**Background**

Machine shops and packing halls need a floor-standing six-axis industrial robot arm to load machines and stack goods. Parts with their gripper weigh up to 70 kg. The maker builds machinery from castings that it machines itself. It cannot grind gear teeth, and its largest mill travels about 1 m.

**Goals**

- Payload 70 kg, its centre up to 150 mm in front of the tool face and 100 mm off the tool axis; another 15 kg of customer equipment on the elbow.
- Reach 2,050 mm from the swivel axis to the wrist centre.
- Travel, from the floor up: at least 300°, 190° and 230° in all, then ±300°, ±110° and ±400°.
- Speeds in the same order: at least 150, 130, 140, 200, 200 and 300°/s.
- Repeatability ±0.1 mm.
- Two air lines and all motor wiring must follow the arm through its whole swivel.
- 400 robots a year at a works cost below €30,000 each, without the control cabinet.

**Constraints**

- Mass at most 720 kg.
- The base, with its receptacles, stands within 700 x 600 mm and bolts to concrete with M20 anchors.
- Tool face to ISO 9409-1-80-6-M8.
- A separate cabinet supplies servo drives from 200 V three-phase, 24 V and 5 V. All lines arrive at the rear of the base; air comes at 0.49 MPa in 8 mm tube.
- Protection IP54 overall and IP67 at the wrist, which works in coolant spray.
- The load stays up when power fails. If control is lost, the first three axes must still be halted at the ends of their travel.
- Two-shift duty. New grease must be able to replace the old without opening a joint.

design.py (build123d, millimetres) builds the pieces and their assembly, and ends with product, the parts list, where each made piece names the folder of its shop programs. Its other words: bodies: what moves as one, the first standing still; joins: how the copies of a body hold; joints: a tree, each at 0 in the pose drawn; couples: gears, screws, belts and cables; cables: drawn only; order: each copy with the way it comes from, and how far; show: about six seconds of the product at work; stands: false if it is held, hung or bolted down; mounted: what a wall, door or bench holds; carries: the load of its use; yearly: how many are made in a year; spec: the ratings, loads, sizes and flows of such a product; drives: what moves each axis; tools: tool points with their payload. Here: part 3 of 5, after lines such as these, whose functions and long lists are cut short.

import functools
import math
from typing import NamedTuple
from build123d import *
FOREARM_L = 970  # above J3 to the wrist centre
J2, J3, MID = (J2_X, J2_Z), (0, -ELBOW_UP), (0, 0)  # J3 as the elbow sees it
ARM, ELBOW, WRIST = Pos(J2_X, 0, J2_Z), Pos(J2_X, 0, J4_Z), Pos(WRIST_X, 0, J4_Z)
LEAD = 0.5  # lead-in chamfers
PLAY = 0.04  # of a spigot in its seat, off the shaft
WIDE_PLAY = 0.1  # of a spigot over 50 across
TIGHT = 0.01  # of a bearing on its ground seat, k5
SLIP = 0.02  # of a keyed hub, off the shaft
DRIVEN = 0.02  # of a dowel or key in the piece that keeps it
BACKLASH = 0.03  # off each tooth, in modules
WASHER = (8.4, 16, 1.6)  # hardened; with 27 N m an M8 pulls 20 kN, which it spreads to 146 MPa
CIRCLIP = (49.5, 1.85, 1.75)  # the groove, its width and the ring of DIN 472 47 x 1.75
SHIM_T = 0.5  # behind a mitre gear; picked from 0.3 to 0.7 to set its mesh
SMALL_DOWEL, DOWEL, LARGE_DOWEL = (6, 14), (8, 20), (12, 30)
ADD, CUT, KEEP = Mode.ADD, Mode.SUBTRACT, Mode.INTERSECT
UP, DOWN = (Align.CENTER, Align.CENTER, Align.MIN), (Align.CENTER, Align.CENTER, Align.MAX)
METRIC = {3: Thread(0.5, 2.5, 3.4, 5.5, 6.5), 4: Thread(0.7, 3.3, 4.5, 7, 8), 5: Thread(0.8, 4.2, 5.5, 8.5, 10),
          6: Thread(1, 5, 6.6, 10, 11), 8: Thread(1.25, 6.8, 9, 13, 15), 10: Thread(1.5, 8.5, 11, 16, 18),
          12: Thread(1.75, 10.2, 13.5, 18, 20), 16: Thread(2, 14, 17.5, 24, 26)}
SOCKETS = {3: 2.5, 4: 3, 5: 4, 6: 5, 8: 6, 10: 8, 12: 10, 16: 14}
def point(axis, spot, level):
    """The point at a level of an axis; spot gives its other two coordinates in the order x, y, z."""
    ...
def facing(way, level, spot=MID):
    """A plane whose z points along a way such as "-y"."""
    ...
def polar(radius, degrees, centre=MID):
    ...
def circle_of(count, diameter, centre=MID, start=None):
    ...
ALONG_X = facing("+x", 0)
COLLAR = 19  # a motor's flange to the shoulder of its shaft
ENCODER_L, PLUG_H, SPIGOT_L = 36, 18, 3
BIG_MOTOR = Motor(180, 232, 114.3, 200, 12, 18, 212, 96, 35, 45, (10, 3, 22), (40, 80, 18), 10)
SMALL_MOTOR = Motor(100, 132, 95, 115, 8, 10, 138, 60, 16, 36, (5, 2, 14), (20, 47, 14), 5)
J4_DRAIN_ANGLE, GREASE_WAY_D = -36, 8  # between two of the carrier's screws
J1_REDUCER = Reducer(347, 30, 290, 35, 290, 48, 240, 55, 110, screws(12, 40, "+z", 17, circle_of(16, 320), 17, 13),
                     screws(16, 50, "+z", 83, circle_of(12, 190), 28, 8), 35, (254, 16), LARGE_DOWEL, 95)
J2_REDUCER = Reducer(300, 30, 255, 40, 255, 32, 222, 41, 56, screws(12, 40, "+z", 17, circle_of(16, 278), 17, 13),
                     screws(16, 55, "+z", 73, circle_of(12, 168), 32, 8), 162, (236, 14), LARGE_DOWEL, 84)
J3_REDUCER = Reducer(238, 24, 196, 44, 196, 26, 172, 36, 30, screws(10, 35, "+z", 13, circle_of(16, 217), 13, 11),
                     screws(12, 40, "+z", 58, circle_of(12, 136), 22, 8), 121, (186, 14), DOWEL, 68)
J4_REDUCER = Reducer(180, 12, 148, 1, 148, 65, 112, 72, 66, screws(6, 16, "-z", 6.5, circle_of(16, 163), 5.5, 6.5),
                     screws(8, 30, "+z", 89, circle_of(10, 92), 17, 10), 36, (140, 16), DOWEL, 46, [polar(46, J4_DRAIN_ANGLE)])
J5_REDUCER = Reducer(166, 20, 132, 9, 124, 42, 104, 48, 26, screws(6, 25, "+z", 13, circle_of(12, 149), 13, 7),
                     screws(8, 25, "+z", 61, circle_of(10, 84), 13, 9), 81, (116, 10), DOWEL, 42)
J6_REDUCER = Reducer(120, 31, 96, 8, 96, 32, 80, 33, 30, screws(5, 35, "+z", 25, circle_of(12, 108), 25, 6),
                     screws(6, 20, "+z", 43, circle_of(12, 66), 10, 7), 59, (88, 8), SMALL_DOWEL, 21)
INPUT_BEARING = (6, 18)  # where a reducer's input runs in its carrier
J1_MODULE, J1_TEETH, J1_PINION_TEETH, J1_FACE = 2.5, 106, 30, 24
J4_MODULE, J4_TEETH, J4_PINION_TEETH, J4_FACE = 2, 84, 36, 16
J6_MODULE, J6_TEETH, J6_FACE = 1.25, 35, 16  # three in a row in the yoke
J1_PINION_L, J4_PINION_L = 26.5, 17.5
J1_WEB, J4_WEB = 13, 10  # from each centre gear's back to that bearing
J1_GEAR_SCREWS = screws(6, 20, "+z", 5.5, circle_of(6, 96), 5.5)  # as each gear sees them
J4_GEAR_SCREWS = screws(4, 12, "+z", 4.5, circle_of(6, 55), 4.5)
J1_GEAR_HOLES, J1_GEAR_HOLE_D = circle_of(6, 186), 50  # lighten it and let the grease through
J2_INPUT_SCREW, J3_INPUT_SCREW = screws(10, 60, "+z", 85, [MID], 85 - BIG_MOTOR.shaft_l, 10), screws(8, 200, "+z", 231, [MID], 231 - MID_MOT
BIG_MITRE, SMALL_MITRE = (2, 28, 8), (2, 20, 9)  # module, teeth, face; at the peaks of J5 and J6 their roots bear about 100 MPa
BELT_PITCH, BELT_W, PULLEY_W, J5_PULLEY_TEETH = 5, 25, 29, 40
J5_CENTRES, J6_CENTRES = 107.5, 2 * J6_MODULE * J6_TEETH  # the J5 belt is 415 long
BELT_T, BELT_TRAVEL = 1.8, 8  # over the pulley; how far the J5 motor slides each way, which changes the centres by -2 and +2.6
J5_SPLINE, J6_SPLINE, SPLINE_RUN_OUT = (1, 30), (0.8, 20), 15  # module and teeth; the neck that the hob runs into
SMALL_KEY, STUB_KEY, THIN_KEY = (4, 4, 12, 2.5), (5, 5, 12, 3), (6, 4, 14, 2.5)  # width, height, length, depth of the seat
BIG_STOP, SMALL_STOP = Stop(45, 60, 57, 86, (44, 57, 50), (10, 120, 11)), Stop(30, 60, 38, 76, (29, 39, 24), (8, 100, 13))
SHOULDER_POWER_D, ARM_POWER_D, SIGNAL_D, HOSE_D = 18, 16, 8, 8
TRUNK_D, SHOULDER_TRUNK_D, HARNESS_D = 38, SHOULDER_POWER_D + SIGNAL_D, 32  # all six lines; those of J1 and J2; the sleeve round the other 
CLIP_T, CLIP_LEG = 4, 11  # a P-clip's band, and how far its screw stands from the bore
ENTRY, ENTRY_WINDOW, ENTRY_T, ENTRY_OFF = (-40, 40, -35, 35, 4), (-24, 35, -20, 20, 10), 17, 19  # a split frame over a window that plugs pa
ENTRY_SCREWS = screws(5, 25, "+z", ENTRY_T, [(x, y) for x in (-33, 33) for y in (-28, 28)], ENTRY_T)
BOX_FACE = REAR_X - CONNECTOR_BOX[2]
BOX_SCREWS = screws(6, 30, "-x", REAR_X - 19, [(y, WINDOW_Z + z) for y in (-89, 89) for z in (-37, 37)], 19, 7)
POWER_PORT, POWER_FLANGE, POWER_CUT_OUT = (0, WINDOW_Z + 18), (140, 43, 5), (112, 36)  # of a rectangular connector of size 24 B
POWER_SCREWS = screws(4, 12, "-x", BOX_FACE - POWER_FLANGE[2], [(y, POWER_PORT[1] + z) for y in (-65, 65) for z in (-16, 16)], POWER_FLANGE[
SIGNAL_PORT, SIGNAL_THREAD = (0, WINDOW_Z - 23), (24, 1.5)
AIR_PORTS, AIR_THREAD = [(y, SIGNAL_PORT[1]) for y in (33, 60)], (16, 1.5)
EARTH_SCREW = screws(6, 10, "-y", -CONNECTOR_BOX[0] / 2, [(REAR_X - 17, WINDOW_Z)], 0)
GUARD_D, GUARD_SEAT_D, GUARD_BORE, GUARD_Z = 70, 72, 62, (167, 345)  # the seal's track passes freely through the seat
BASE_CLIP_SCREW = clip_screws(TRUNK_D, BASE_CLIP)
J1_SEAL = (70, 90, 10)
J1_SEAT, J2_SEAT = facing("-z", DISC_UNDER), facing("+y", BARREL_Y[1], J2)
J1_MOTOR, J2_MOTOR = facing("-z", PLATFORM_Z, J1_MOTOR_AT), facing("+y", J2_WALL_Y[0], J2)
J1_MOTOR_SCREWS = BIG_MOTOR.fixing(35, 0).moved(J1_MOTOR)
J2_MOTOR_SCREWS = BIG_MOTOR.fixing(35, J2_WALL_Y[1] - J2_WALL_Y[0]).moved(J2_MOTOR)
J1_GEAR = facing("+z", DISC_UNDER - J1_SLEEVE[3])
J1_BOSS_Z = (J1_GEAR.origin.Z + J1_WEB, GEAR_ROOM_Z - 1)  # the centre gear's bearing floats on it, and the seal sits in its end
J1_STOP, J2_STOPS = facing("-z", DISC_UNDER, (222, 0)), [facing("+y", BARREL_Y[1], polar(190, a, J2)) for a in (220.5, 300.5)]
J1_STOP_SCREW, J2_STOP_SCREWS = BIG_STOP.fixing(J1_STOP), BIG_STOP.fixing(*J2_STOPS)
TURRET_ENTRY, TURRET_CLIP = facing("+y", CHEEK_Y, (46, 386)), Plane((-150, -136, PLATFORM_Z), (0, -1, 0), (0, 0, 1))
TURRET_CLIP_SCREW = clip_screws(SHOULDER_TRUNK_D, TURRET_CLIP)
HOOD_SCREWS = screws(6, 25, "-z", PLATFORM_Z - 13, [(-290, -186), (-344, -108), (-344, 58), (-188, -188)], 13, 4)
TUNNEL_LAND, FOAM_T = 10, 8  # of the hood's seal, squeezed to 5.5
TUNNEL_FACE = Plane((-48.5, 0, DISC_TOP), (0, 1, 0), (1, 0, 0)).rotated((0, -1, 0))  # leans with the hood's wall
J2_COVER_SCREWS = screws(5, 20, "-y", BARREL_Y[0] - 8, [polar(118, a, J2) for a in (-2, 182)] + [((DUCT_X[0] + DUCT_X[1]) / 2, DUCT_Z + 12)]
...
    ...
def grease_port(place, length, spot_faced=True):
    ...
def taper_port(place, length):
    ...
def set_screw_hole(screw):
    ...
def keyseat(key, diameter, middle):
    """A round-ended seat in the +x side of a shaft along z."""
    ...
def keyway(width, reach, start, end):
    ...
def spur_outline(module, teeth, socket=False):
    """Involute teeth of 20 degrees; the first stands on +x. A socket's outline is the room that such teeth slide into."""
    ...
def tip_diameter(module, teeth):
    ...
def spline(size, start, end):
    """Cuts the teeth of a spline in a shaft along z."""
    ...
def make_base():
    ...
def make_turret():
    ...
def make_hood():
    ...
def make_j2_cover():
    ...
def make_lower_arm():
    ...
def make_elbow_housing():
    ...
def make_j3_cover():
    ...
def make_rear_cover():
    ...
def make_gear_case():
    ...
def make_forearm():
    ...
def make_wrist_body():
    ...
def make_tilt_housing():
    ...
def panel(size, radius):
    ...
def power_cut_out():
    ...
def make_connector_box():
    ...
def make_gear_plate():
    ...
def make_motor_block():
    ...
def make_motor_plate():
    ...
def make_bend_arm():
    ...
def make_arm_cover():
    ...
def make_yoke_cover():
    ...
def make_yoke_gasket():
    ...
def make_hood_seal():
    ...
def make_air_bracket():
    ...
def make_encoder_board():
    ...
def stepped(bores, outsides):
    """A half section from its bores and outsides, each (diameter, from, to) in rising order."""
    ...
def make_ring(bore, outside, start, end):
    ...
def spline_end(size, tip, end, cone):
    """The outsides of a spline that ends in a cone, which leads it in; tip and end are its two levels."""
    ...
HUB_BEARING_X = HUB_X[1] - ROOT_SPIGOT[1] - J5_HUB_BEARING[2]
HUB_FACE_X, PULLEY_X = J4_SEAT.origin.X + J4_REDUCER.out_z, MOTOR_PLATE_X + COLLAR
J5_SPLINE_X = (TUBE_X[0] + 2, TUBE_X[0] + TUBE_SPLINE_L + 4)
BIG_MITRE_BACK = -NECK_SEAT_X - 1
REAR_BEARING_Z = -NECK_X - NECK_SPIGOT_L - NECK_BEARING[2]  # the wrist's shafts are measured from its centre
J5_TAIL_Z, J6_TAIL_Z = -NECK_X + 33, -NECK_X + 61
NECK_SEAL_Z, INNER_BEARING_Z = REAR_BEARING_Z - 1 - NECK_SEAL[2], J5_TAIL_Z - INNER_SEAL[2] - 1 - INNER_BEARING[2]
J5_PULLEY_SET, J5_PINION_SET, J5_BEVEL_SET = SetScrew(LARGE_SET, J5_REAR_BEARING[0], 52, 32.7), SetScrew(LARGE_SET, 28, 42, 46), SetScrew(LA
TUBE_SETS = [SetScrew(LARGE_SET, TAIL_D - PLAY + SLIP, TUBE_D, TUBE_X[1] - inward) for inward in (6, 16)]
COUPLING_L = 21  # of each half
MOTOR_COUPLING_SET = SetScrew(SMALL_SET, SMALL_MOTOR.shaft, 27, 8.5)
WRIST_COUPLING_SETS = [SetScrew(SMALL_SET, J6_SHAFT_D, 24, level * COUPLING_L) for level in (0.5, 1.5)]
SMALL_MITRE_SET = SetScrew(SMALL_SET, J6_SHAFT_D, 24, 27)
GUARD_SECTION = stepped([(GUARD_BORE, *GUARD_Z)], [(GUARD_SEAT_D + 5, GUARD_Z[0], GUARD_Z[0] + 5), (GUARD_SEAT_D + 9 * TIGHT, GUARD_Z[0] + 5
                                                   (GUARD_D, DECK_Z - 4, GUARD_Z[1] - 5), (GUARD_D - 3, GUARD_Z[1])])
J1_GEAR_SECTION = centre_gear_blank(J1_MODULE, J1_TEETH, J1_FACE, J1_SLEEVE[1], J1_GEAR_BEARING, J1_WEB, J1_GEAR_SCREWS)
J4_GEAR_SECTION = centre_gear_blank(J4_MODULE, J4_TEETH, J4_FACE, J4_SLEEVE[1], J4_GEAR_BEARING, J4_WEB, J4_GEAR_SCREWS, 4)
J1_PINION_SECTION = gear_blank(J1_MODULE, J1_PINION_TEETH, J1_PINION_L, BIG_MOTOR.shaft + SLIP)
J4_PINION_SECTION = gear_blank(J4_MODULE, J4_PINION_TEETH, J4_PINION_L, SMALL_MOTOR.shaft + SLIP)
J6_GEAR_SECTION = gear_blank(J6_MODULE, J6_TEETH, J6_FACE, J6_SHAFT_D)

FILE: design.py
IDLER_SECTION = stepped([(INNER_BEARING[1] - TIGHT, 0, INNER_BEARING[2]), (19, INNER_BEARING[2], J6_FACE - INNER_BEARING[2]),
                         (INNER_BEARING[1] - TIGHT, J6_FACE - INNER_BEARING[2], J6_FACE)], [(tip_diameter(J6_MODULE, J6_TEETH), 0, J6_FACE)])
POST_SECTION = stepped([(0, LEAD - POST_SPIGOT[1], POST_L)], [(POST_SPIGOT[0] - SLIP, LEAD - POST_SPIGOT[1], POST_FOOT_T), (POST_COLLAR_D, POST_FOOT_T, POST_FOOT_T + 1),
                                                              (INNER_BEARING[0] - TIGHT, POST_FOOT_T + 1, POST_L)])
TRACK_SECTION = stepped([(TRACK_BORE, 0, TRACK_L)], [(YOKE_SEAL[0], 0, TRACK_L - 2), (YOKE_SEAL[0] - 2, TRACK_L)])  # its cone leads the lips on
HUB_SECTION = stepped([(J4_REDUCER.out, HUB_X[0], HUB_FACE_X), (HUB_SEAL[1], HUB_FACE_X, HUB_FACE_X + HUB_SEAL[2]), (44, HUB_FACE_X + HUB_SEAL[2], HUB_BEARING_X),
                       (J5_HUB_BEARING[1], HUB_BEARING_X, HUB_X[1] - ROOT_SPIGOT[1]), (ROOT_SPIGOT[0], HUB_X[1] - ROOT_SPIGOT[1], HUB_X[1])], [(ROOT_D, *HUB_X)])
INPUT_SHAFT_SECTION = stepped([(30, PULLEY_X, FRONT_X + 5), (20, FRONT_X + 5, J5_SPLINE_X[1])],
                              [(J5_REAR_BEARING[0] - SLIP, PULLEY_X, REAR_BEARING_X - 2), (J5_REAR_BEARING[0] + TIGHT, REAR_BEARING_X, REAR_BEARING_X + J5_REAR_BEARING[2]),
                               (J5_SEAL[0], REAR_BEARING_X + J5_REAR_BEARING[2], BOSS_X + 2), (HUB_SEAL[0], BOSS_X + 2, HUB_BEARING_X),
                               (J5_HUB_BEARING[0] + TIGHT, HUB_BEARING_X, J5_SPLINE_X[0] - SPLINE_RUN_OUT), *spline_end(J5_SPLINE, *J5_SPLINE_X[::-1], 6)])
RELIEF_X = (TUBE_X[0] + TUBE_SPLINE_L, TUBE_X[0] + TUBE_SPLINE_L + TUBE_RELIEF[1])
TUBE_SECTION = stepped([(TUBE_D - 4, TUBE_X[0]), (TUBE_BORE, TUBE_X[0] + 4, TUBE_X[1] - SOCKET_L), (TAIL_D, TUBE_X[1] - SOCKET_L, TUBE_X[1])],
                       [(TUBE_D - 2, TUBE_X[0]), (TUBE_D, TUBE_X[0] + 3, TUBE_X[1])])
J5_PINION_SECTION = stepped([(INNER_BEARING[1], MITRE_BACK, MITRE_BACK + INNER_BEARING[2]), (18, MITRE_BACK + INNER_BEARING[2], INNER_BEARING_Z), (INNER_BEARING[1], INNER_BEARING_Z, J5_TAIL_Z)],
                            [(J5_PINION_SET.shaft - SLIP, MITRE_BACK, BIG_MITRE_BACK), (NECK_BEARING[0] + TIGHT, BIG_MITRE_BACK, NECK_BEARING[2] - NECK_SEAT_X),
                             (NECK_SEAL[0], NECK_BEARING[2] - NECK_SEAT_X, REAR_BEARING_Z), (NECK_BEARING[0] + TIGHT, REAR_BEARING_Z, -NECK_X - 4), (TAIL_D - PLAY, -NECK_X - 2, J5_TAIL_Z)])
J6_PINION_SECTION = stepped([(0, MITRE_TIP, J6_TAIL_Z)], [(J6_SHAFT_D - SLIP, MITRE_TIP, MITRE_BACK - 2), (J6_SHAFT_D + TIGHT, MITRE_BACK, MITRE_BACK + INNER_BEARING[2]),
                            (14, MITRE_BACK + INNER_BEARING[2], INNER_BEARING_Z), (J6_SHAFT_D + TIGHT, INNER_BEARING_Z, J5_TAIL_Z), (J6_SHAFT_D - SLIP, J5_TAIL_Z + 2, J6_TAIL_Z)])
J6_SPLINE_X, J6_SHOULDER_X = (J6_SHAFT_X[0], J6_SHAFT_X[0] + J6_SPLINE_L), FOREARM_L - J6_TAIL_Z - COUPLING_L
J6_SHAFT_SECTION = stepped([(0, *J6_SHAFT_X)], [*spline_end(J6_SPLINE, *J6_SPLINE_X, 4), (J6_SPAN_D, J6_SPLINE_X[1] + SPLINE_RUN_OUT + 3, J6_SHOULDER_X), (J6_SHAFT_D - SLIP, J6_SHOULDER_X, J6_SHAFT_X[1])])
CROSS_SECTION = stepped([(0, MITRE_TIP, CROSS_END)], [(J6_SHAFT_D - SLIP, MITRE_TIP, MITRE_BACK), (CROSS_BEARING[0] + TIGHT, MITRE_BACK, MITRE_BACK + CROSS_BEARING[2]),
                        (35, MITRE_BACK + CROSS_BEARING[2], CROSS_Y), (CROSS_BEARING[0] + TIGHT, CROSS_Y, CROSS_Y + CROSS_BEARING[2] + 1),
                        (20, CROSS_Y + CROSS_BEARING[2] + 1, J6_GEAR_Y), (J6_SHAFT_D - SLIP, J6_GEAR_Y, CROSS_END)])
CAP_SECTION = stepped([(0, 0, BEND_CAP[1])], [(BEND_CAP[0], 0, BEND_CAP[1])])
TOOL_SECTION = stepped([(0, -3, TOOL_T - TOOL_RECESS[1]), (TOOL_RECESS[0], TOOL_T - TOOL_RECESS[1], TOOL_T)], [(J6_REDUCER.bore - PLAY, -3, 0), (TOOL_D, 0, TOOL_T)])
# The middles of the keys along each shaft
INPUT_SHAFT_KEYS = (PULLEY_X + 14,)
J5_PINION_KEYS = (BIG_MITRE_BACK - 8, J5_TAIL_Z - 21)
J6_PINION_KEYS = (MITRE_BACK - 8, J6_TAIL_Z - 9)
J6_SHAFT_KEYS = (J6_SHAFT_X[1] - 9,)
CROSS_KEYS = (MITRE_BACK - 8, J6_GEAR_Y + J6_FACE / 2)
TUBE_SLOT_L = 20


def make_guard_tube():
    with BuildPart() as tube:
        turned(GUARD_SECTION)
    return tube.part


def stop_section(stop):
    size, _, sink = stop.screw
    return stepped([(METRIC[size].clearance, -stop.socket, stop.out - sink), (METRIC[size].counterbore, stop.out - sink, stop.out)], [(stop.pin - PLAY, -stop.socket, stop.out)])


def make_stop_pin():
    with BuildPart() as pin:
        turned(stop_section(BIG_STOP))
    return pin.part


def make_j3_stop_pin():
    with BuildPart() as pin:
        turned(stop_section(SMALL_STOP))
    return pin.part


def make_seal_track():
    with BuildPart() as ring:
        turned(TRACK_SECTION)
    return ring.part


def spur_gear(section, module, teeth, fixing=None, key=None):
    """key: the width of its keyway, and how far that reaches from the axis."""
    with BuildPart() as gear:
        turned(section)
        extrude(spur_outline(module, teeth), 40, (0, 0, 1), mode=KEEP)
        if fixing:
            clearance_holes(fixing)
        if key:
            keyway(*key, 0, 40)
    return gear.part


J1_KEYWAY, J4_KEYWAY = ((motor.key[0], motor.shaft / 2 + motor.key[1] + 0.3) for motor in (BIG_MOTOR, SMALL_MOTOR))
J6_KEYWAY = (SMALL_KEY[0] + DRIVEN, J6_SHAFT_D / 2 + SMALL_KEY[1] - SMALL_KEY[3] + 0.3)


def make_j1_gear():
    with BuildPart() as gear:
        add(spur_gear(J1_GEAR_SECTION, J1_MODULE, J1_TEETH, fixing=J1_GEAR_SCREWS))
        holes([facing("+z", J1_FACE, spot) for spot in J1_GEAR_HOLES], J1_GEAR_HOLE_D, J1_FACE)
    return gear.part


def make_j1_pinion():
    return spur_gear(J1_PINION_SECTION, J1_MODULE, J1_PINION_TEETH, key=J1_KEYWAY)


def make_j4_gear():
    return spur_gear(J4_GEAR_SECTION, J4_MODULE, J4_TEETH, fixing=J4_GEAR_SCREWS)


def make_j4_pinion():
    return spur_gear(J4_PINION_SECTION, J4_MODULE, J4_PINION_TEETH, key=J4_KEYWAY)


def make_j6_gear():
    return spur_gear(J6_GEAR_SECTION, J6_MODULE, J6_TEETH, key=J6_KEYWAY)


def make_j6_idler():
    return spur_gear(IDLER_SECTION, J6_MODULE, J6_TEETH)


def make_idler_post():
    with BuildPart() as post:
        turned(POST_SECTION)
        slab("z", panel(POST_FOOT, 6), 0, POST_FOOT_T)
        clearance_holes(POST_SCREWS)
        tapped_holes(IDLER_SCREW)
    return post.part


HUB_SCREWS, HUB_THREADS = J4_REDUCER.out_screws.moved(J4_SEAT).seen_from(ALONG_X), ROOT_SCREWS.seen_from(ALONG_X)
TOOL_FIXING = J6_REDUCER.out_screws.moved(J6_SEAT).seen_from(TOOL)
HUB_DOWELS = [Plane(ALONG_X.location.inverse() * mouth.location) for mouth in (J4_REDUCER.dowel_mouth(J4_SEAT), ROOT_DOWEL)]
TOOL_SLOT = 0.6  # the slot for the carrier's dowel is only so much longer than wide, as it lies between the spigot and the recess's wall


def make_forearm_hub():
    with BuildPart() as hub:
        turned(HUB_SECTION)
        clearance_holes(HUB_SCREWS)
        tapped_holes(HUB_THREADS)
        dowel_slot(HUB_DOWELS[0])
        dowel_holes(HUB_DOWELS[1:], DOWEL, DRIVEN)
        notch(*HUB_NOTCH, HUB_X[0])
        drum("z", J4_REDUCER.grease_ways[0], GREASE_WAY_D, HUB_FACE_X, J4_DRAIN.origin.Z, mode=CUT)
        taper_port(J4_DRAIN, J4_DRAIN_L)
    return hub.part


def keyed_shaft(section, key, diameters, middles):
    with BuildPart() as shaft:
        turned(section)
        for diameter, middle in zip(diameters, middles):
            keyseat(key, diameter, middle)
    return shaft.part


INPUT_SHAFT_SEATS = (THIN_KEY, (J5_REAR_BEARING[0],), INPUT_SHAFT_KEYS)
J5_PINION_SEATS = (THIN_KEY, (J5_PINION_SET.shaft, TAIL_D), J5_PINION_KEYS)
J6_PINION_SEATS, J6_SHAFT_SEATS, CROSS_SEATS = ((SMALL_KEY, [J6_SHAFT_D] * len(keys), keys) for keys in (J6_PINION_KEYS, J6_SHAFT_KEYS, CROSS_KEYS))


def make_j5_input_shaft():
    with BuildPart() as shaft:
        add(keyed_shaft(INPUT_SHAFT_SECTION, *INPUT_SHAFT_SEATS))
        spline(J5_SPLINE, *J5_SPLINE_X)
    return shaft.part


def make_j5_pinion_shaft():
    return keyed_shaft(J5_PINION_SECTION, *J5_PINION_SEATS)


def make_j6_drive_shaft():
    with BuildPart() as shaft:
        add(keyed_shaft(J6_SHAFT_SECTION, *J6_SHAFT_SEATS))
        spline(J6_SPLINE, *J6_SPLINE_X)
    return shaft.part


def make_j6_pinion_shaft():
    return keyed_shaft(J6_PINION_SECTION, *J6_PINION_SEATS)


def make_cross_shaft():
    with BuildPart() as shaft:
        add(keyed_shaft(CROSS_SECTION, *CROSS_SEATS))
        tapped_holes(CROSS_SCREW)
    return shaft.part


def make_j5_drive_tube():
    with BuildPart() as tube:  # splined at the rear, keyed and clamped at the wrist
        turned(TUBE_SECTION)
        drum("z", MID, TUBE_RELIEF[0], *RELIEF_X, mode=CUT)
        slab("z", spur_outline(*J5_SPLINE, socket=True), TUBE_X[0], RELIEF_X[0], mode=CUT)
        slab("x", Pos(0, TUBE_X[1]) * slot(2 * TUBE_SLOT_L, THIN_KEY[0] + PLAY, 90), 0, TUBE_D, mode=CUT)
        for screw in TUBE_SETS:
            set_screw_hole(screw)
    return tube.part


def make_bend_cap():
    with BuildPart() as cap:
        turned(CAP_SECTION)
        clearance_holes(CAP_SCREWS)
    return cap.part


TOOL_DOWEL_AT = polar(TOOL_CIRCLE / 2, 90)


def make_tool_flange():
    with BuildPart() as flange:  # ISO 9409-1-80-6-M8
        turned(TOOL_SECTION)
        clearance_holes(TOOL_FIXING)
        tapped_holes(TOOL_SCREWS)
        holes([facing("+z", TOOL_T, TOOL_DOWEL_AT)], TOOL_DOWEL, TOOL_DOWEL_L)
        slab("z", Pos(J6_REDUCER.dowel_off, 0) * slot(SMALL_DOWEL[0] + TOOL_SLOT, SMALL_DOWEL[0]), 0, TOOL_T - TOOL_RECESS[1], mode=CUT)
        notch(*TOOL_NOTCH, 0, TOOL_T)
        grease_port(*J6_OUTLET)
    return flange.part


# ================================================================ bought units
def ball_track(bearing, play):
    """Half section of the groove in which a bearing's balls hold its inner ring; play makes it smaller."""
    bore, outside, width = bearing
    floor, rim = bore / 2 + 0.1 * (outside - bore) + play, bore / 2 + 0.2 * (outside - bore)
    return [(floor, 0.4 * width + play), (rim, 0.2 * width + play), (rim, 0.8 * width - play), (floor, 0.6 * width - play)]


def make_inner_ring(bearing):
    bore, outside, width = bearing
    with BuildPart() as ring:
        add(make_ring(bore, bore + 0.32 * (outside - bore), 0, width))
        turned(ball_track(bearing, 0), mode=CUT)
    return ring.part


def make_outer_ring(bearing):
    bore, outside, width = bearing
    with BuildPart() as ring:  # with its seals, and its balls as one band
        inner, race = bore / 2 + 0.16 * (outside - bore) + 0.03, outside / 2 - 0.16 * (outside - bore)
        turned([(race, 0), (outside / 2, 0), (outside / 2, width), (race, width), (race, width - 0.3), (inner, width - 0.3), (inner, 0.3), (race, 0.3)])
        turned(ball_track(bearing, 0.05))
    return ring.part


def make_lip_seal(bore, outside, width, start=0):
    with BuildPart() as seal:
        r, big, z = bore / 2 - 0.25, outside / 2 + 0.1, start  # as it is before fitting
        turned([(r + 1, z), (big, z), (big, z + width), (big - 1, z + width), (big - 1, z + 1.5), (r + 2, z + 1.5), (r + 1.5, z + 0.8 * width), (r, z + 0.7 * width)])
    return seal.part


def motor_room(motor):
    """Diameter, front and back of the room in a motor's frame, and the length of its brake."""
    return 0.84 * motor.square, -motor.bearing[2] - 8, motor.bearing[2] + 4 - motor.body, 0.17 * motor.body


def make_motor_frame(motor):
    half, (room, front, back, _) = motor.square / 2, motor_room(motor)
    with BuildPart() as frame:
        slab("z", oblong(-half, half, -half, half), 0, -motor.body)
        turned([(0, -motor.body), (motor.circle / 2, -motor.body), (motor.circle / 2, -motor.flange), (motor.corner / 2, -motor.flange), (motor.corner / 2, 0), (0, 0)], mode=KEEP)
        turned(stepped([(0, -1, SPIGOT_L)], [(motor.pilot - PLAY, -1, SPIGOT_L)]))
        fixing = motor.fixing(0, 0)
        clearance_holes(fixing)
        holes(fixing.seats, METRIC[motor.screw].counterbore + 2, motor.body, UP)
        drum("z", MID, room, front, back, mode=CUT)
        drum("z", MID, motor.bearing[1], -4, 4 - motor.body, mode=CUT)
        drum("z", MID, motor.bearing[0] + 14, SPIGOT_L, -motor.body, mode=CUT)
        slab("z", oblong(half - 1, half + PLUG_H, -13, 13, 3), 4 - motor.body, 40 - motor.body)  # keyed plug for power and brake
    return frame.part


def make_motor_stator(motor):
    room, front, back, brake = motor_room(motor)
    with BuildPart() as stator:
        r, low, high = room / 2, back + brake + 14, front - 10
        turned([(0.6 * r, low), (0.66 * r, low), (0.66 * r, low - 9), (0.9 * r, low - 9), (0.9 * r, low), (r, low),
                (r, high), (0.9 * r, high), (0.9 * r, high + 9), (0.66 * r, high + 9), (0.66 * r, high), (0.6 * r, high)])
    return stator.part


def make_motor_rotor(motor):
    room, front, back, brake = motor_room(motor)
    with BuildPart() as rotor:
        drum("z", MID, motor.bearing[0], -motor.body, COLLAR)
        turned(broken([(0, 0), (motor.shaft / 2, 0), (motor.shaft / 2, motor.shaft_l), (0, motor.shaft_l)]))
        drum("z", MID, 0.6 * room - 1.6, back + brake + 14, front - 10)  # magnets
        drum("z", MID, 0.75 * room, back + 3, back + 8)  # brake disc
        drum("z", MID, 12, -motor.body, -motor.body - 20)  # drives the encoder
        width, height, length = motor.key
        slab("x", Pos(0, (COLLAR + motor.shaft_l) / 2) * slot(length, width, 90), 0, motor.shaft / 2 + height)
        holes([facing("+z", motor.shaft_l)], motor.end_screw, 2.8 * motor.end_screw)
    return rotor.part


def make_motor_brake(motor):
    room, _, back, brake = motor_room(motor)
    with BuildPart() as body:
        r, inner = room / 2, motor.bearing[0] / 2 + 2
        turned([(inner, back), (r, back), (r, back + brake), (inner, back + brake), (inner, back + 8.2), (0.8 * r, back + 8.2), (0.8 * r, back + 2.8), (inner, back + 2.8)])
    return body.part


def make_motor_encoder(motor):
    with BuildPart() as encoder:
        r, end = motor.encoder / 2, -motor.body - ENCODER_L
        turned(broken([(0, end), (r, end), (r, -motor.body), (0, -motor.body)], 3))
        drum("z", MID, motor.bearing[0] + 2, -motor.body, -motor.body - 1, mode=CUT)
        drum("z", MID, 12.2, -motor.body, -motor.body - 21, mode=CUT)
        slab("z", oblong(r - 3, r + 12, -8, 8, 2), end + 8, end + 26)  # keyed plug
    return encoder.part


def make_motor_bearing(motor):
    return make_ring(motor.bearing[0] + 0.06, motor.bearing[1], 0, motor.bearing[2])


def make_motor_seal(motor):
    return make_lip_seal(motor.bearing[0], motor.bearing[0] + 14, 6, -3.5)


def make_washer(size):
    bore, outside, thickness = size
    return make_ring(bore, outside, 0, thickness)


def make_shim(shaft, shoulder):
    return make_ring(shaft + 0.1, shaft + 6, shoulder - SHIM_T, shoulder)


def motor_bearings(motor):
    return [Pos(0, 0, z) for z in (-4 - motor.bearing[2], 4 - motor.body)]


def reducer_bearing(reducer):
    """Outside diameter and width of the main bearings, and where the two stand."""
    outside, width = reducer.bearing
    return outside, width, (2 - reducer.pilot_l, reducer.nose_z - 6 - width)


def make_reducer_case(reducer):
    r, (outside, width, (low, high)) = reducer, reducer_bearing(reducer)
    with BuildPart() as case:
        turned(stepped([(outside, -r.pilot_l, low + width), (r.out + 1, low + width, high), (outside, high, r.nose_z)],
                       [(r.pilot - WIDE_PLAY, -r.pilot_l, 0), (r.flange, 0, r.flange_t), (r.nose - WIDE_PLAY, r.flange_t, r.nose_z)]))
        clearance_holes(r.case_screws)
    return case.part


def make_reducer_carrier(reducer):
    with BuildPart() as carrier:  # with its cranks and cycloid discs
        low, nose, high = 2 - reducer.pilot_l, reducer.nose_z - 1, reducer.out_z
        turned(stepped([(reducer.bore, low, high)], [(reducer.out, low, nose - 0.5), (reducer.out - WIDE_PLAY, nose, high)]))
        drum("z", MID, reducer.bore + 8.06, INPUT_BEARING[0] - 0.03, INPUT_BEARING[1] + 0.03, mode=CUT)
        holes(reducer.out_screws.mouths, reducer.out_screws.size, reducer.out_screws.thread_depth)
        dowel_holes([reducer.dowel_mouth()], reducer.dowel, DRIVEN)
        for spot in reducer.grease_ways:  # past the cranks and discs
            drum("z", spot, GREASE_WAY_D, low, high, mode=CUT)
    return carrier.part

def make_reducer_bearing(reducer):
    outside, width, _ = reducer_bearing(reducer)
    return make_ring(reducer.out + 0.06, outside, 0, width)


def reducer_bearings(reducer):
    return [Pos(0, 0, z) for z in reducer_bearing(reducer)[2]]


def make_reducer_seal(reducer):
    return make_lip_seal(reducer.out, reducer_bearing(reducer)[0], 5, reducer.nose_z - 5.5)


def make_input_sleeve(reducer, sleeve, fixing):
    outside, spigot, bore, face = sleeve
    with BuildPart() as part:
        end = reducer.out_z - 12
        turned(stepped([(bore, face - 4, end)], [(spigot - PLAY, face - 4, face), (outside, face, end)]))
        add(make_ring(outside - 1, reducer.bore + 8, *INPUT_BEARING))
        holes(fixing.moved(facing("-z", face)).mouths, fixing.size, fixing.thread_depth)
    return part.part


def make_input_gear(motor, outsides, screw):
    """Comes loose with its reducer and reaches into the planets. A screw draws it onto the motor's shoulder."""
    with BuildPart() as part:
        socket = motor.shaft_l + 2
        turned(stepped([(motor.shaft + SLIP, COLLAR, socket), (0, socket, outsides[-1][-1])], outsides))
        keyway(motor.key[0] + DRIVEN, motor.shaft / 2 + motor.key[1] + 0.3, COLLAR, socket)
        clearance_holes(screw)
    return part.part


def make_input_shaft(reducer, stub, key, tip, shoulder):
    """Carries a mitre gear on a keyed stub below the reducer."""
    with BuildPart() as part:
        end = reducer.out_z - 6
        turned(stepped([(0, tip, end)], [(stub - SLIP, tip, shoulder), (reducer.bore - 2, shoulder, end)]))
        drum("z", MID, reducer.bore + 8, *INPUT_BEARING)
        keyseat(key, stub, shoulder - 8)
    return part.part


def make_mitre_gear(size, screw, key, back, mouth=LEAD):
    """The apex of its pitch cone is the origin. mouth: the chamfer on the front of its bore."""
    (module, teeth, face), bore, hub = size, screw.shaft, screw.hub
    cone, s = module * teeth / 2 * math.sqrt(2), math.sqrt(0.5)
    small, virtual = (cone - face) / cone, cone * math.cos(math.radians(20))

    def on_back_cone(height, across=0):
        return Vector((cone + height) * s, across, (cone - height) * s)

    def half_thickness(height):
        involute = [math.sqrt(max((r / virtual) ** 2 - 1, 0)) - math.acos(min(virtual / r, 1)) for r in (cone, cone + height)]
        return (cone + height) * ((math.pi / 2 - BACKLASH) * module / 2 / cone + involute[0] - involute[1])

    flank = [(h * module, half_thickness(max(h, -1) * module)) for h in (-1.7, -0.5, 0, 0.5, 1)]
    tooth = [on_back_cone(h, t) for h, t in flank] + [on_back_cone(h, -t) for h, t in flank[::-1]]
    root, heel = on_back_cone(-1.25 * module), on_back_cone(-2.5 * module)
    with BuildPart() as gear:
        front = small * root.Z - 0.1
        turned([(bore / 2, front + mouth), (bore / 2 + mouth, front), (small * root.X + 0.1, front), (root.X + 0.05, root.Z + 0.05), (heel.X + 0.1, heel.Z), (hub / 2, heel.Z),
                (hub / 2, back - 1), (bore / 2 + 1.5, back - 1), (bore / 2 + 1.5, back), (bore / 2, back)])
        one = loft([Face(Wire.make_polygon([p * f for p in tooth])) for f in (small + 0.012, 0.995)], ruled=True, mode=Mode.PRIVATE)
        with PolarLocations(0, teeth):
            add(one)
        keyway(key[0] + PLAY, bore / 2 + key[1] - key[3] + 0.2, 0, back)
        set_screw_hole(screw)
    return gear.part


def pulley_diameter(teeth):
    return teeth * BELT_PITCH / math.pi - 1.14


def make_pulley(teeth, bore, keyway_width, key_height, hub_end=0, screw=None):
    """It has one flange; the two of a drive have theirs on opposite sides, so that the belt slides on.
    The motor's has a keyway to DIN 6885, JS9, whose flanks bear on the key."""
    outside, flange = pulley_diameter(teeth), PULLEY_W - 1.5 if hub_end else 0
    with BuildPart() as pulley:
        drum("z", MID, outside, 0, PULLEY_W)
        holes([facing("+z", PULLEY_W, spot) for spot in circle_of(teeth, outside - 1.1)], 3.1, PULLEY_W)
        drum("z", MID, outside + 6, flange, flange + 1.5)
        if hub_end:
            drum("z", MID, screw.hub, PULLEY_W, hub_end - 0.5)
            drum("z", MID, bore + 3.8, PULLEY_W, hub_end)
            set_screw_hole(screw)
        drum("z", MID, bore, 0, 60, mode=CUT)
        keyway(keyway_width, bore / 2 + key_height + 0.2, 0, hub_end or PULLEY_W)
    return pulley.part


def make_belt(teeth, centres):
    inside = pulley_diameter(teeth)
    with BuildPart() as belt:  # its teeth are left off
        for grow, mode in ((2 * BELT_T, ADD), (0, CUT)):
            slab("z", Pos(centres / 2, 0) * slot(centres + inside + grow, inside + grow), (PULLEY_W - BELT_W) / 2, (PULLEY_W + BELT_W) / 2, mode=mode)
    return belt.part


def make_motor_coupling():
    screw, (width, height, _), keyed = MOTOR_COUPLING_SET, SMALL_MOTOR.key, SMALL_MOTOR.shaft_l - COLLAR
    length, bore = J6_SPLINE_X[1] - 1 - PULLEY_X, J6_SPAN_D - 4
    with BuildPart() as coupling:  # a cone leads the J6 shaft into its spline
        turned(stepped([(screw.shaft, 0, keyed), (bore, keyed, length - 4), (J6_SPAN_D + 4, length)], [(screw.hub, 0, length)]))
        slab("z", spur_outline(*J6_SPLINE, socket=True), keyed, length, mode=CUT)
        keyway(width + DRIVEN, screw.shaft / 2 + height + 0.2, 0, keyed)
        set_screw_hole(screw)
    return coupling.part


def make_wrist_coupling():
    with BuildPart() as coupling:
        turned(stepped([(J6_SHAFT_D, 0, 2 * COUPLING_L)], [(WRIST_COUPLING_SETS[0].hub, 0, 2 * COUPLING_L)]))
        keyway(*J6_KEYWAY, 0, 2 * COUPLING_L)
        for screw in WRIST_COUPLING_SETS:
            set_screw_hole(screw)
    return coupling.part


def make_key(key):
    with BuildPart() as part:
        slab("x", slot(key[2], key[0] + DRIVEN, 90), 0, key[1])
    return part.part


def keys_in(key, diameters, middles):
    return [Pos(diameter / 2 - key[3], 0, middle) for diameter, middle in zip(diameters, middles)]


def make_circlip():
    outside, _, thickness = CIRCLIP
    with BuildPart() as ring:
        add(make_ring(outside - 7, outside, 0, thickness))
        keyway(0.2 * outside, outside, 0, thickness)
    return ring.part


def make_stop_sleeve(stop):
    bore, outside, length = stop.sleeve
    return make_ring(bore, outside, stop.out - length, stop.out)


def make_set_screw(size, length):
    with BuildPart() as screw:  # ISO 4026
        turned([(0, -length), (0.38 * size, -length), (size / 2, 0.12 * size - length), (size / 2, 0), (0, 0)])
        slab("z", outline(circle_of(6, size / 2 / math.cos(math.pi / 6))), -0.39 * length, 0, mode=CUT)
    return screw.part


@functools.cache
def make_screw(size, length):
    head = METRIC[size].head
    with BuildPart() as screw:  # ISO 4762
        turned([(0, -length), (size / 2 - 0.5, -length), (size / 2, 0.5 - length), (size / 2, 0), (head / 2, 0), (head / 2, 0.9 * size), (head / 2 - 0.1 * size, size), (0, size)])
        slab("z", outline(circle_of(6, SOCKETS[size] / math.cos(math.pi / 6))), 0.45 * size, size, mode=CUT)
    return screw.part


def make_dowel(dowel):
    with BuildPart() as pin:  # ISO 2338
        turned(stepped([(0, 0, dowel[1])], [(dowel[0], 0, dowel[1])]))
    return pin.part


def hexagon(across, start, end):
    slab("z", outline(circle_of(6, across / math.cos(math.pi / 6))), start, end)


def make_grease_nipple():
    with BuildPart() as nipple:  # DIN 71412 A
        turned([(0, -5.5), (3, -5.5), (3, 3), (2, 4), (2, 6), (3.25, 7), (2.2, 10), (0, 10)])
        hexagon(7, 0, 3)
    return nipple.part


def make_grease_plug():
    with BuildPart() as plug:
        turned([(0, -6), (3, -6), (3, 0), (5, 0), (5, 1.8), (0, 1.8)])
        slab("z", outline(circle_of(6, 3.46)), -1, 2, mode=CUT)
    return plug.part


def make_taper_plug():
    with BuildPart() as plug:  # DIN 906
        turned(stepped([(0, -PORT_THREAD_L, 0)], [(TAPER_PLUG[0], -PORT_THREAD_L, 0)]))
        slab("z", outline(circle_of(6, 5 / math.cos(math.pi / 6))), -4, 0, mode=CUT)
    return plug.part


def make_power_receptacle():
    (length, width), thickness = POWER_CUT_OUT, POWER_FLANGE[2]
    with BuildPart() as receptacle:
        slab("x", Pos(POWER_PORT) * panel(POWER_FLANGE, 4), BOX_FACE, BOX_FACE - thickness)
        slab("x", Pos(POWER_PORT) * panel((length + 8, POWER_FLANGE[1]), 5), BOX_FACE, BOX_FACE - 20)
        slab("x", Pos(POWER_PORT) * panel((length - 1, width - 1), 5), BOX_FACE, BOX_FACE + 12)  # the modules' frame
        slab("x", power_cut_out(), BOX_FACE - 8, BOX_FACE - 20, mode=CUT)
        clearance_holes(POWER_SCREWS)
    return receptacle.part


def make_threaded_fitting(thread, across, outside, length, lead):
    """A receptacle or an air coupling that screws into the connector box, and takes its lead from behind."""
    with BuildPart() as fitting:
        drum("z", MID, thread, -10, 0)
        drum("z", MID, lead + 3, -18, 0)
        drum("z", MID, lead, -18, -12, mode=CUT)
        hexagon(across, 0, 4)
        turned(stepped([(outside - 4, 6, length)], [(outside, 6, length)]))
        drum("z", MID, outside, 4, 6)
    return fitting.part


def make_air_outlet():
    with BuildPart() as fitting:
        drum("z", MID, BULKHEAD_D, -16, 36)
        hexagon(24, 0, 3)
        drum("y", (0, 27), 16, 8, -17)
        drum("y", (0, 27), HOSE_D, -8, -17, mode=CUT)
    return fitting.part


def make_bulkhead_nut():
    with BuildPart() as nut:
        hexagon(19, -5, 0)
        Hole(BULKHEAD_D / 2)
    return nut.part


def make_entry_frame():
    with BuildPart() as frame:  # its two halves close round the sleeve on a split grommet
        slab("z", oblong(*ENTRY), 0, ENTRY_T)
        drum("z", (ENTRY_OFF, 0), HARNESS_D + 8, ENTRY_T, ENTRY_T + 3)
        drum("z", (ENTRY_OFF, 0), HARNESS_D + 0.4, 0, ENTRY_T + 3, mode=CUT)
        clearance_holes(ENTRY_SCREWS)
    return frame.part


def make_guard_bush():
    with BuildPart() as bush:  # the lines slide on its rounded mouth
        r = GUARD_BORE / 2
        turned([(r - 3, -15), (r + 0.03, -15), (r + 0.03, 0), (r + 3, 0), (r + 3, 4), (r - 3, 4)])
        fillet(bush.edges().group_by(Axis.Z)[-1].sort_by(SortBy.RADIUS)[0], 3.5)
    return bush.part


def make_hose_bush():
    with BuildPart() as bush:
        turned(stepped([(HOSE_D + 0.2, -ELBOW_WALL, 2)], [(BUSH_D + 0.2, -ELBOW_WALL, 0), (BUSH_D + 5, 0, 2)]))
    return bush.part


def make_clip(diameter):
    reach = diameter / 2 + CLIP_LEG
    with BuildPart() as clip:  # the screw is the origin
        drum("y", (-reach, diameter / 2), diameter + 2 * CLIP_T, -8, 8)
        slab("z", oblong(-reach, 8, -8, 8), -CLIP_T, 0)
        drum("y", (-reach, diameter / 2), diameter + 0.4, -8, 8, mode=CUT)
        holes([Plane.XY], METRIC[6].clearance, CLIP_T)
    return clip.part


def make_connector_block():
    with BuildPart() as block:
        Box(*BLOCK, align=UP)
        fillet(block.edges().filter_by(Axis.Z), 5)
        Box(16, BLOCK[1] + 28, BLOCK_SCREWS.grip, align=UP)
        clearance_holes(BLOCK_SCREWS)
    return block.part


def make_standoff():
    with BuildPart() as standoff:
        hexagon(5.5, 0, STANDOFF_L)
        drum("z", MID, 3, 0, -STANDOFFS.length)
        drum("z", MID, 3, STANDOFF_L, STANDOFF_L - 6, mode=CUT)
    return standoff.part


# ================================================================ where the pieces stand
def spun(plane, degrees=0, frame=Pos()):
    return frame * plane.location * Rot(0, 0, degrees)


def dowel_at(mouth, dowel=DOWEL, frame=Pos()):
    return spun(mouth.offset(-dowel[1] / 2), 0, frame)


def seal_at(shaft, level):
    """A lip seal whose back is at a level of a shaft, and whose lip looks down that shaft."""
    return shaft * Pos(0, 0, level) * Rot(180, 0, 0)


def mitre_pair(apex, first, second, size):
    """The places of two mitre gears that point along two ways from their apex, a tooth of one in a gap of the other."""
    return WRIST * Plane(apex, second, first).location, spun(Plane(apex, first, second), 180 / size[1], WRIST)


WAYS = {sign + axis: list(point(axis, MID, int(sign + "1"))) for sign in "+-" for axis in "xyz"}
LARGE_DRIVES = [spun(J1_MOTOR, 90), spun(J2_MOTOR, 90)]
J3_DRIVE = spun(J3_MOTOR, -90, ELBOW)
SMALL_DRIVES = [spun(J4_MOTOR, 180, ELBOW), spun(J5_MOTOR, -90, ELBOW), spun(J6_MOTOR, -90, ELBOW)]
J4_PINION_TURN = 180 + J4_MOTOR_ANGLE + (J4_MOTOR_ANGLE * J4_TEETH - 180) / J4_PINION_TEETH  # into mesh
SMALL_ROTORS = [spun(J4_MOTOR, J4_PINION_TURN, ELBOW), SMALL_DRIVES[1], spun(J6_MOTOR, 0, ELBOW)]
J1_AT, J2_AT, J3_AT, J4_AT, J5_AT, J6_AT = (spun(plane, 0, frame) for plane, frame in (
    (J1_SEAT, Pos()), (J2_SEAT, Pos()), (J3_SEAT, ELBOW), (J4_SEAT, ELBOW), (J5_SEAT, WRIST), (J6_SEAT, WRIST)))
J5_LINE, J6_LINE = spun(ALONG_X, 180, ELBOW), spun(ALONG_X, 0, ELBOW)
J5_PINION_AT, J5_BEVEL_AT = mitre_pair((0, 0, 0), WAYS["-x"], WAYS["-y"], BIG_MITRE)
J6_PINION_AT, FIRST_CROSS = mitre_pair((0, 0, 0), WAYS["-x"], WAYS["+y"], SMALL_MITRE)
J6_BEVEL_AT, SECOND_CROSS = mitre_pair((J6_CENTRES, 0, 0), WAYS["+x"], WAYS["+y"], SMALL_MITRE)
CROSSES = [FIRST_CROSS, SECOND_CROSS * Rot(0, 0, 180)]
J5_BEVEL_BACK, PINION_MOUTH = 41, 4.5  # the J6 pinion nests in that chamfer
J5_STUB = (J5_BEVEL_SET.shaft, STUB_KEY, BEND_FLANGE_Y[0] + 24, BEND_FLANGE_Y[0] + J5_BEVEL_BACK)  # diameter, key, tip, shoulder
J6_STUB = (J6_SHAFT_D, SMALL_KEY, *(J6_CENTRES + z - J6_SEAT.origin.X for z in (MITRE_TIP, MITRE_BACK)))
J5_INPUT_AT = J5_BEVEL_AT * Pos(0, 0, -BEND_FLANGE_Y[0])
J5_STUB_SEATS, J6_STUB_SEATS = ((key, [stub], [shoulder - 8]) for stub, key, _, shoulder in (J5_STUB, J6_STUB))
CROSS_BEARINGS = [place * Pos(0, 0, z) for place in CROSSES for z in (MITRE_BACK, CROSS_Y)]
NECK_BEARINGS = [J5_PINION_AT * Pos(0, 0, z) for z in (-NECK_SEAT_X, REAR_BEARING_Z)]
INNER_BEARINGS = [J6_PINION_AT * Pos(0, 0, z) for z in (MITRE_BACK, INNER_BEARING_Z)]
YOKE_BEARING_AT = spun(facing("+y", YOKE_BEARING_Y), 0, WRIST)
BLOCKS, BOARDS = [spun(TURRET_BLOCK), spun(ELBOW_BLOCK, 0, ELBOW)], [spun(TURRET_BOARD), spun(ELBOW_BOARD, 0, ELBOW)]
J5_PULLEY_AT, MOTOR_COUPLING_AT = J5_LINE * Pos(0, 0, PULLEY_X), J6_LINE * Pos(0, 0, PULLEY_X)
WRIST_COUPLING_AT = J6_PINION_AT * Pos(0, 0, J6_TAIL_Z - COUPLING_L)
SMALL_MITRES = [J6_PINION_AT, *CROSSES, J6_BEVEL_AT]
IDLER = spun(facing("+y", J6_GEAR_Y, IDLER_AT), 180 / J6_TEETH - 180 / SMALL_MITRE[1], WRIST)
IDLER_BEARINGS = [IDLER * Pos(0, 0, z) for z in (0, J6_FACE - INNER_BEARING[2])]
J1_GEAR_BEARING_AT, J4_GEAR_BEARING_AT = spun(J1_GEAR.offset(J1_WEB)), spun(J4_GEAR.offset(J4_WEB), 0, ELBOW)
J3_INPUT_BEARING_AT = spun(facing("-y", J3_CIRCLIP_Y, J3), 0, ELBOW)
CIRCLIPS = [*[place * Pos(0, 0, CROSS_Y + CROSS_BEARING[2]) for place in CROSSES], spun(facing("+y", J3_CIRCLIP_Y, J3), 0, ELBOW)]
STOPS = [spun(socket) for socket in (J1_STOP, *J2_STOPS)]
CARRIERS = [reducer.dowel_mouth(Plane(place)) for reducer, place in (
    (J1_REDUCER, J1_AT), (J2_REDUCER, J2_AT), (J3_REDUCER, J3_AT), (J4_REDUCER, J4_AT), (J5_REDUCER, J5_AT), (J6_REDUCER, J6_AT))]
LARGE_SETS = [spun(screw.top, 0, hub) for screw, hub in ((J5_PULLEY_SET, J5_PULLEY_AT), (J5_PINION_SET, J5_PINION_AT), (J5_BEVEL_SET, J5_BEVEL_AT),
                                                         *[(screw, J5_LINE) for screw in TUBE_SETS])]
SMALL_SETS = [spun(screw.top, 0, hub) for screw, hub in (*[(SMALL_MITRE_SET, hub) for hub in SMALL_MITRES], (MOTOR_COUPLING_SET, MOTOR_COUPLING_AT),
                                                         *[(screw, WRIST_COUPLING_AT) for screw in WRIST_COUPLING_SETS])]
NIPPLES = [spun(port[0], 0, frame) for port, frame in ((TURRET_PORT, Pos()), (ARM_PORTS[0], ARM), (ARM_PORTS[1], ARM), (CASE_PORT, ELBOW))]
PLUGS = [spun(port[0], 0, frame) for ports, frame in (([J2_OUTLET], Pos()), ([J3_OUTLET], ELBOW), ([WRIST_PORT, TILT_PORT, *YOKE_PORTS, J5_OUTLET], WRIST),
                                                      ([J6_OUTLET], spun(TOOL, 0, WRIST))) for port in ports]
DRAINS = [spun(J1_DRAIN), spun(J4_DRAIN, 0, J6_LINE)]

SCREW_SETS = {
    "J1 gear screw": J1_GEAR_SCREWS.moved(J1_GEAR), "J1 case screw": J1_REDUCER.case_screws.moved(J1_SEAT),
    "J1 carrier screw": J1_REDUCER.out_screws.moved(J1_SEAT), "J1 motor screw": J1_MOTOR_SCREWS,
    "J1 stop screw": J1_STOP_SCREW, "J2 stop screw": J2_STOP_SCREWS,
    "Base clip screw": BASE_CLIP_SCREW, "Turret clip screw": TURRET_CLIP_SCREW, "Turret frame screw": ENTRY_SCREWS.moved(TURRET_ENTRY),
    "Box screw": BOX_SCREWS, "Receptacle screw": POWER_SCREWS, "Earth screw": EARTH_SCREW, "Hood screw": HOOD_SCREWS,
    "Turret block screw": BLOCK_SCREWS.moved(TURRET_BLOCK), "Turret board screw": BOARD_SCREWS.moved(TURRET_BOARD),
    "J2 case screw": J2_REDUCER.case_screws.moved(J2_SEAT), "J2 carrier screw": J2_REDUCER.out_screws.moved(J2_SEAT),
    "J2 motor screw": J2_MOTOR_SCREWS, "J2 cover screw": J2_COVER_SCREWS,
    "J1 pinion screw": BIG_MOTOR.end_fixing(J1_PINION_L, 25).moved(Plane(LARGE_DRIVES[0])),
    "J4 pinion screw": SMALL_MOTOR.end_fixing(J4_PINION_L, 12).moved(Plane(SMALL_ROTORS[0])),
    "J5 pulley screw": SMALL_MOTOR.end_fixing(PULLEY_W, 25).moved(Plane(SMALL_ROTORS[1])),
    "J2 input screw": J2_INPUT_SCREW.moved(Plane(LARGE_DRIVES[1])), "J3 input screw": J3_INPUT_SCREW.moved(Plane(J3_DRIVE)),
    "J6 gear screw": CROSS_SCREW._replace(seats=[CROSS_SCREW.moved(Plane(place)).seats[0] for place in CROSSES]),
    **{name: group.moved(Plane(ARM)) for name, group in {
        "Shoulder cover screw": COVER_SCREWS.moved(ARM_COVERS[0]), "Head cover screw": COVER_SCREWS.moved(ARM_COVERS[1]),
        "Clip screw": CLIP_SCREWS}.items()},
    **{name: group.moved(Plane(ELBOW)) for name, group in {
        "J3 case screw": J3_REDUCER.case_screws.moved(J3_SEAT), "J3 carrier screw": J3_REDUCER.out_screws.moved(J3_SEAT),
        "J3 motor screw": J3_MOTOR_SCREWS, "J3 cover screw": J3_COVER_SCREWS, "Rear cover screw": REAR_SCREWS,
        "Elbow block screw": BLOCK_SCREWS.moved(ELBOW_BLOCK), "Elbow board screw": BOARD_SCREWS.moved(ELBOW_BOARD),
        "Gear plate screw": PLATE_SCREWS, "Motor block screw": MOTOR_BLOCK_SCREWS, "Motor plate screw": SLIDE_SCREWS,
        "Jack screw": JACK_SCREW, "J3 stop screw": SMALL_STOP.fixing(J3_STOP),
        "Gear case screw": CASE_SCREWS, "Bracket screw": BRACKET_SCREWS, "Elbow frame screw": ENTRY_SCREWS.moved(ELBOW_ENTRY),
        "J4 motor screw": J4_MOTOR_SCREWS, "J5 motor screw": J5_MOTOR_SCREWS, "J6 motor screw": J6_MOTOR_SCREWS,
        "J4 gear screw": J4_GEAR_SCREWS.moved(J4_GEAR), "J4 case screw": J4_REDUCER.case_screws.moved(J4_SEAT),
        "J4 carrier screw": J4_REDUCER.out_screws.moved(J4_SEAT), "Forearm screw": ROOT_SCREWS, "Wrist screw": JOINT_SCREWS}.items()},
    **{name: group.moved(Plane(WRIST)) for name, group in {
        "J5 case screw": J5_REDUCER.case_screws.moved(J5_SEAT), "J5 carrier screw": J5_REDUCER.out_screws.moved(J5_SEAT),
        "J6 case screw": J6_REDUCER.case_screws.moved(J6_SEAT), "J6 carrier screw": J6_REDUCER.out_screws.moved(J6_SEAT),
        "Bend arm screw": BEND_ARM_SCREWS, "Cap screw": CAP_SCREWS.moved(CAP), "Yoke cover screw": YOKE_COVER_SCREWS,
        "Post screw": POST_SCREWS.moved(POST), "Idler screw": IDLER_SCREW.moved(POST)}.items()},
}


def fitted(name):
    group = SCREW_SETS[name]
    return [place.location * make_screw(group.size, group.length) for place in group.seats]


def washers_under(name):
    return [place.location * make_washer(WASHER) for place in SCREW_SETS[name].floors]


if __name__ == "__main__":
    arm_cover, cross_shaft, encoder_board, j6_gear, stop_pin = make_arm_cover(), make_cross_shaft(), make_encoder_board(), make_j6_gear(), make_stop_pin()
    small_mitre = make_mitre_gear(SMALL_MITRE, SMALL_MITRE_SET, SMALL_KEY, MITRE_BACK - SHIM_T)
    assembly = Compound(children=[
        Pos() * make_base(),  # Base-1
        Pos() * make_guard_tube(),  # Guard tube-1
        *[spun(facing(way, z)) * make_guard_bush() for way, z in zip(("-z", "+z"), GUARD_Z)],  # Guard bush
        *[place * make_taper_plug() for place in DRAINS],  # Drain plug
        Pos() * make_connector_box(),  # Connector box-1

        Pos() * make_power_receptacle(),  # Power receptacle-1
        spun(facing("-x", BOX_FACE, SIGNAL_PORT)) * make_threaded_fitting(SIGNAL_THREAD[0], 30, 26, 16, 2 * SIGNAL_D + 1),  # Signal receptacle-1
        *[spun(facing("-x", BOX_FACE, spot)) * make_threaded_fitting(AIR_THREAD[0], 19, 14, 16, HOSE_D) for spot in AIR_PORTS],  # Air inlet
        Pos() * make_turret(),  # Turret-1
        Pos() * make_hood(),  # Hood-1
        spun(TUNNEL_FACE.offset(-FOAM_T)) * make_hood_seal(),  # Hood seal-1
        Pos() * make_j2_cover(),  # J2 cover-1
        spun(J1_GEAR) * make_j1_gear(),  # J1 gear-1
        LARGE_DRIVES[0] * Pos(0, 0, COLLAR) * make_j1_pinion(),  # J1 pinion-1
        seal_at(Pos(), J1_BOSS_Z[0] + J1_SEAL[2]) * make_lip_seal(*J1_SEAL),  # Guard tube seal-1
        *[place * stop_pin for place in STOPS],  # Stop pin
        *[place * make_stop_sleeve(BIG_STOP) for place in STOPS],  # Stop sleeve
        ARM * make_lower_arm(),  # Lower arm-1
        *[spun(place, 0, ARM) * arm_cover for place in ARM_COVERS],  # Arm cover
        *[dowel_at(mouth, LARGE_DOWEL) * make_dowel(LARGE_DOWEL) for mouth in CARRIERS[:2]],  # Large dowel
        *[dowel_at(mouth) * make_dowel(DOWEL) for mouth in CARRIERS[2:5]],  # Carrier dowel
        dowel_at(CARRIERS[5], SMALL_DOWEL) * make_dowel(SMALL_DOWEL),  # Small dowel-1
        ELBOW * make_elbow_housing(),  # Elbow housing-1
        spun(J3_STOP, 0, ELBOW) * make_j3_stop_pin(),  # J3 stop pin-1
        spun(J3_STOP, 0, ELBOW) * make_stop_sleeve(SMALL_STOP),  # J3 stop sleeve-1
        spun(JACK_PORT, 0, ELBOW) * make_taper_plug(),  # Access plug-1
        ELBOW * make_j3_cover(),  # J3 cover-1
        ELBOW * make_rear_cover(),  # Rear cover-1
        ELBOW * make_gear_plate(),  # Gear plate-1
        ELBOW * make_motor_block(),  # Motor block-1
        ELBOW * make_motor_plate(),  # Motor plate-1
        ELBOW * make_gear_case(),  # Gear case-1
        ELBOW * make_air_bracket(),  # Air bracket-1
        *washers_under("Motor plate screw"),  # Motor plate washer
        *washers_under("Gear case screw"),  # Gear case washer
        *washers_under("Forearm screw"),  # Forearm washer
        *washers_under("Wrist screw"),  # Wrist washer
        *[dowel_at(mouth, frame=ELBOW) * make_dowel(DOWEL) for mouth in PLATE_DOWELS],  # Plate dowel
        *[dowel_at(mouth, frame=ELBOW) * make_dowel(DOWEL) for mouth in CASE_DOWELS],  # Case dowel
        *[dowel_at(mouth, frame=ELBOW) * make_dowel(DOWEL) for mouth in BLOCK_DOWELS],  # Block dowel
        *[dowel_at(mouth, frame=ELBOW) * make_dowel(DOWEL) for mouth in (ROOT_DOWEL, JOINT_DOWEL)],  # Forearm dowel
        *[spun(facing("+z", BRACKET_Z + BRACKET_T, spot), 0, ELBOW) * make_air_outlet() for spot in AIR_OUTLETS],  # Air outlet
        *[spun(facing("+z", BRACKET_Z, spot), 0, ELBOW) * make_bulkhead_nut() for spot in AIR_OUTLETS],  # Bulkhead nut
        spun(J4_GEAR, 0, ELBOW) * make_j4_gear(),  # J4 gear-1
        SMALL_ROTORS[0] * Pos(0, 0, COLLAR) * make_j4_pinion(),  # J4 pinion-1
        J6_LINE * make_forearm_hub(),  # Forearm hub-1
        ELBOW * make_forearm(),  # Forearm-1
        J5_LINE * make_j5_input_shaft(),  # J5 input shaft-1
        J5_LINE * make_j5_drive_tube(),  # J5 drive tube-1
        J5_PINION_AT * make_j5_pinion_shaft(),  # J5 pinion shaft-1
        J6_LINE * make_j6_drive_shaft(),  # J6 drive shaft-1
        J6_PINION_AT * make_j6_pinion_shaft(),  # J6 pinion shaft-1
        *[place * cross_shaft for place in CROSSES],  # Cross shaft
        *[place * Pos(0, 0, J6_GEAR_Y) * j6_gear for place in CROSSES],  # J6 gear
        IDLER * make_j6_idler(),  # J6 idler-1
        WRIST * make_wrist_body(),  # Wrist body-1
        WRIST * make_tilt_housing(),  # Tilt housing-1
        WRIST * make_bend_arm(),  # Bend arm-1
        spun(CAP, 0, WRIST) * make_bend_cap(),  # Bend cap-1
        spun(facing("+y", YOKE_Y[1]), 0, WRIST) * make_yoke_gasket(),  # Yoke gasket-1
        spun(facing("+y", YOKE_Y[1] + GASKET_GAP), 0, WRIST) * make_yoke_cover(),  # Yoke cover-1
        spun(TOOL, 0, WRIST) * make_tool_flange(),  # Tool flange-1
        *[dowel_at(mouth, frame=WRIST) * make_dowel(DOWEL) for mouth in BEND_DOWELS],  # Bend dowel
        spun(facing("+y", HEAD_Y), 0, WRIST) * make_seal_track(),  # Seal track-1
        spun(facing("+y", YOKE_Y[0]), 0, WRIST) * make_lip_seal(*YOKE_SEAL),  # Yoke seal-1
        # Electrics
        *[place * Pos(0, 0, STANDOFF_L) * encoder_board for place in BOARDS],  # Encoder board
        *[place * Pos(spot) * make_standoff() for place in BOARDS for spot in BOARD_HOLES],  # Standoff
        *[place * make_connector_block() for place in BLOCKS],  # Connector block
        *[place * make_entry_frame() for place in (spun(TURRET_ENTRY), spun(ELBOW_ENTRY, 0, ELBOW))],  # Entry frame
        spun(BASE_CLIP_SCREW.seats[0]) * make_clip(TRUNK_D),  # Base clip-1
        spun(TURRET_CLIP_SCREW.seats[0]) * make_clip(SHOULDER_TRUNK_D),  # Turret clip-1
        *[spun(place, 0, ARM) * make_clip(HARNESS_D) for place in CLIP_SCREWS.seats],  # Harness clip
        *[spun(facing("+y", FAR_Y, spot), 0, ELBOW) * make_hose_bush() for spot in HOSE_HOLES],  # Hose grommet
        # Motors
        *[place * make_motor_frame(BIG_MOTOR) for place in LARGE_DRIVES],  # Large motor frame
        *[place * make_motor_stator(BIG_MOTOR) for place in LARGE_DRIVES],  # Large motor stator
        *[place * make_motor_rotor(BIG_MOTOR) for place in LARGE_DRIVES],  # Large motor rotor
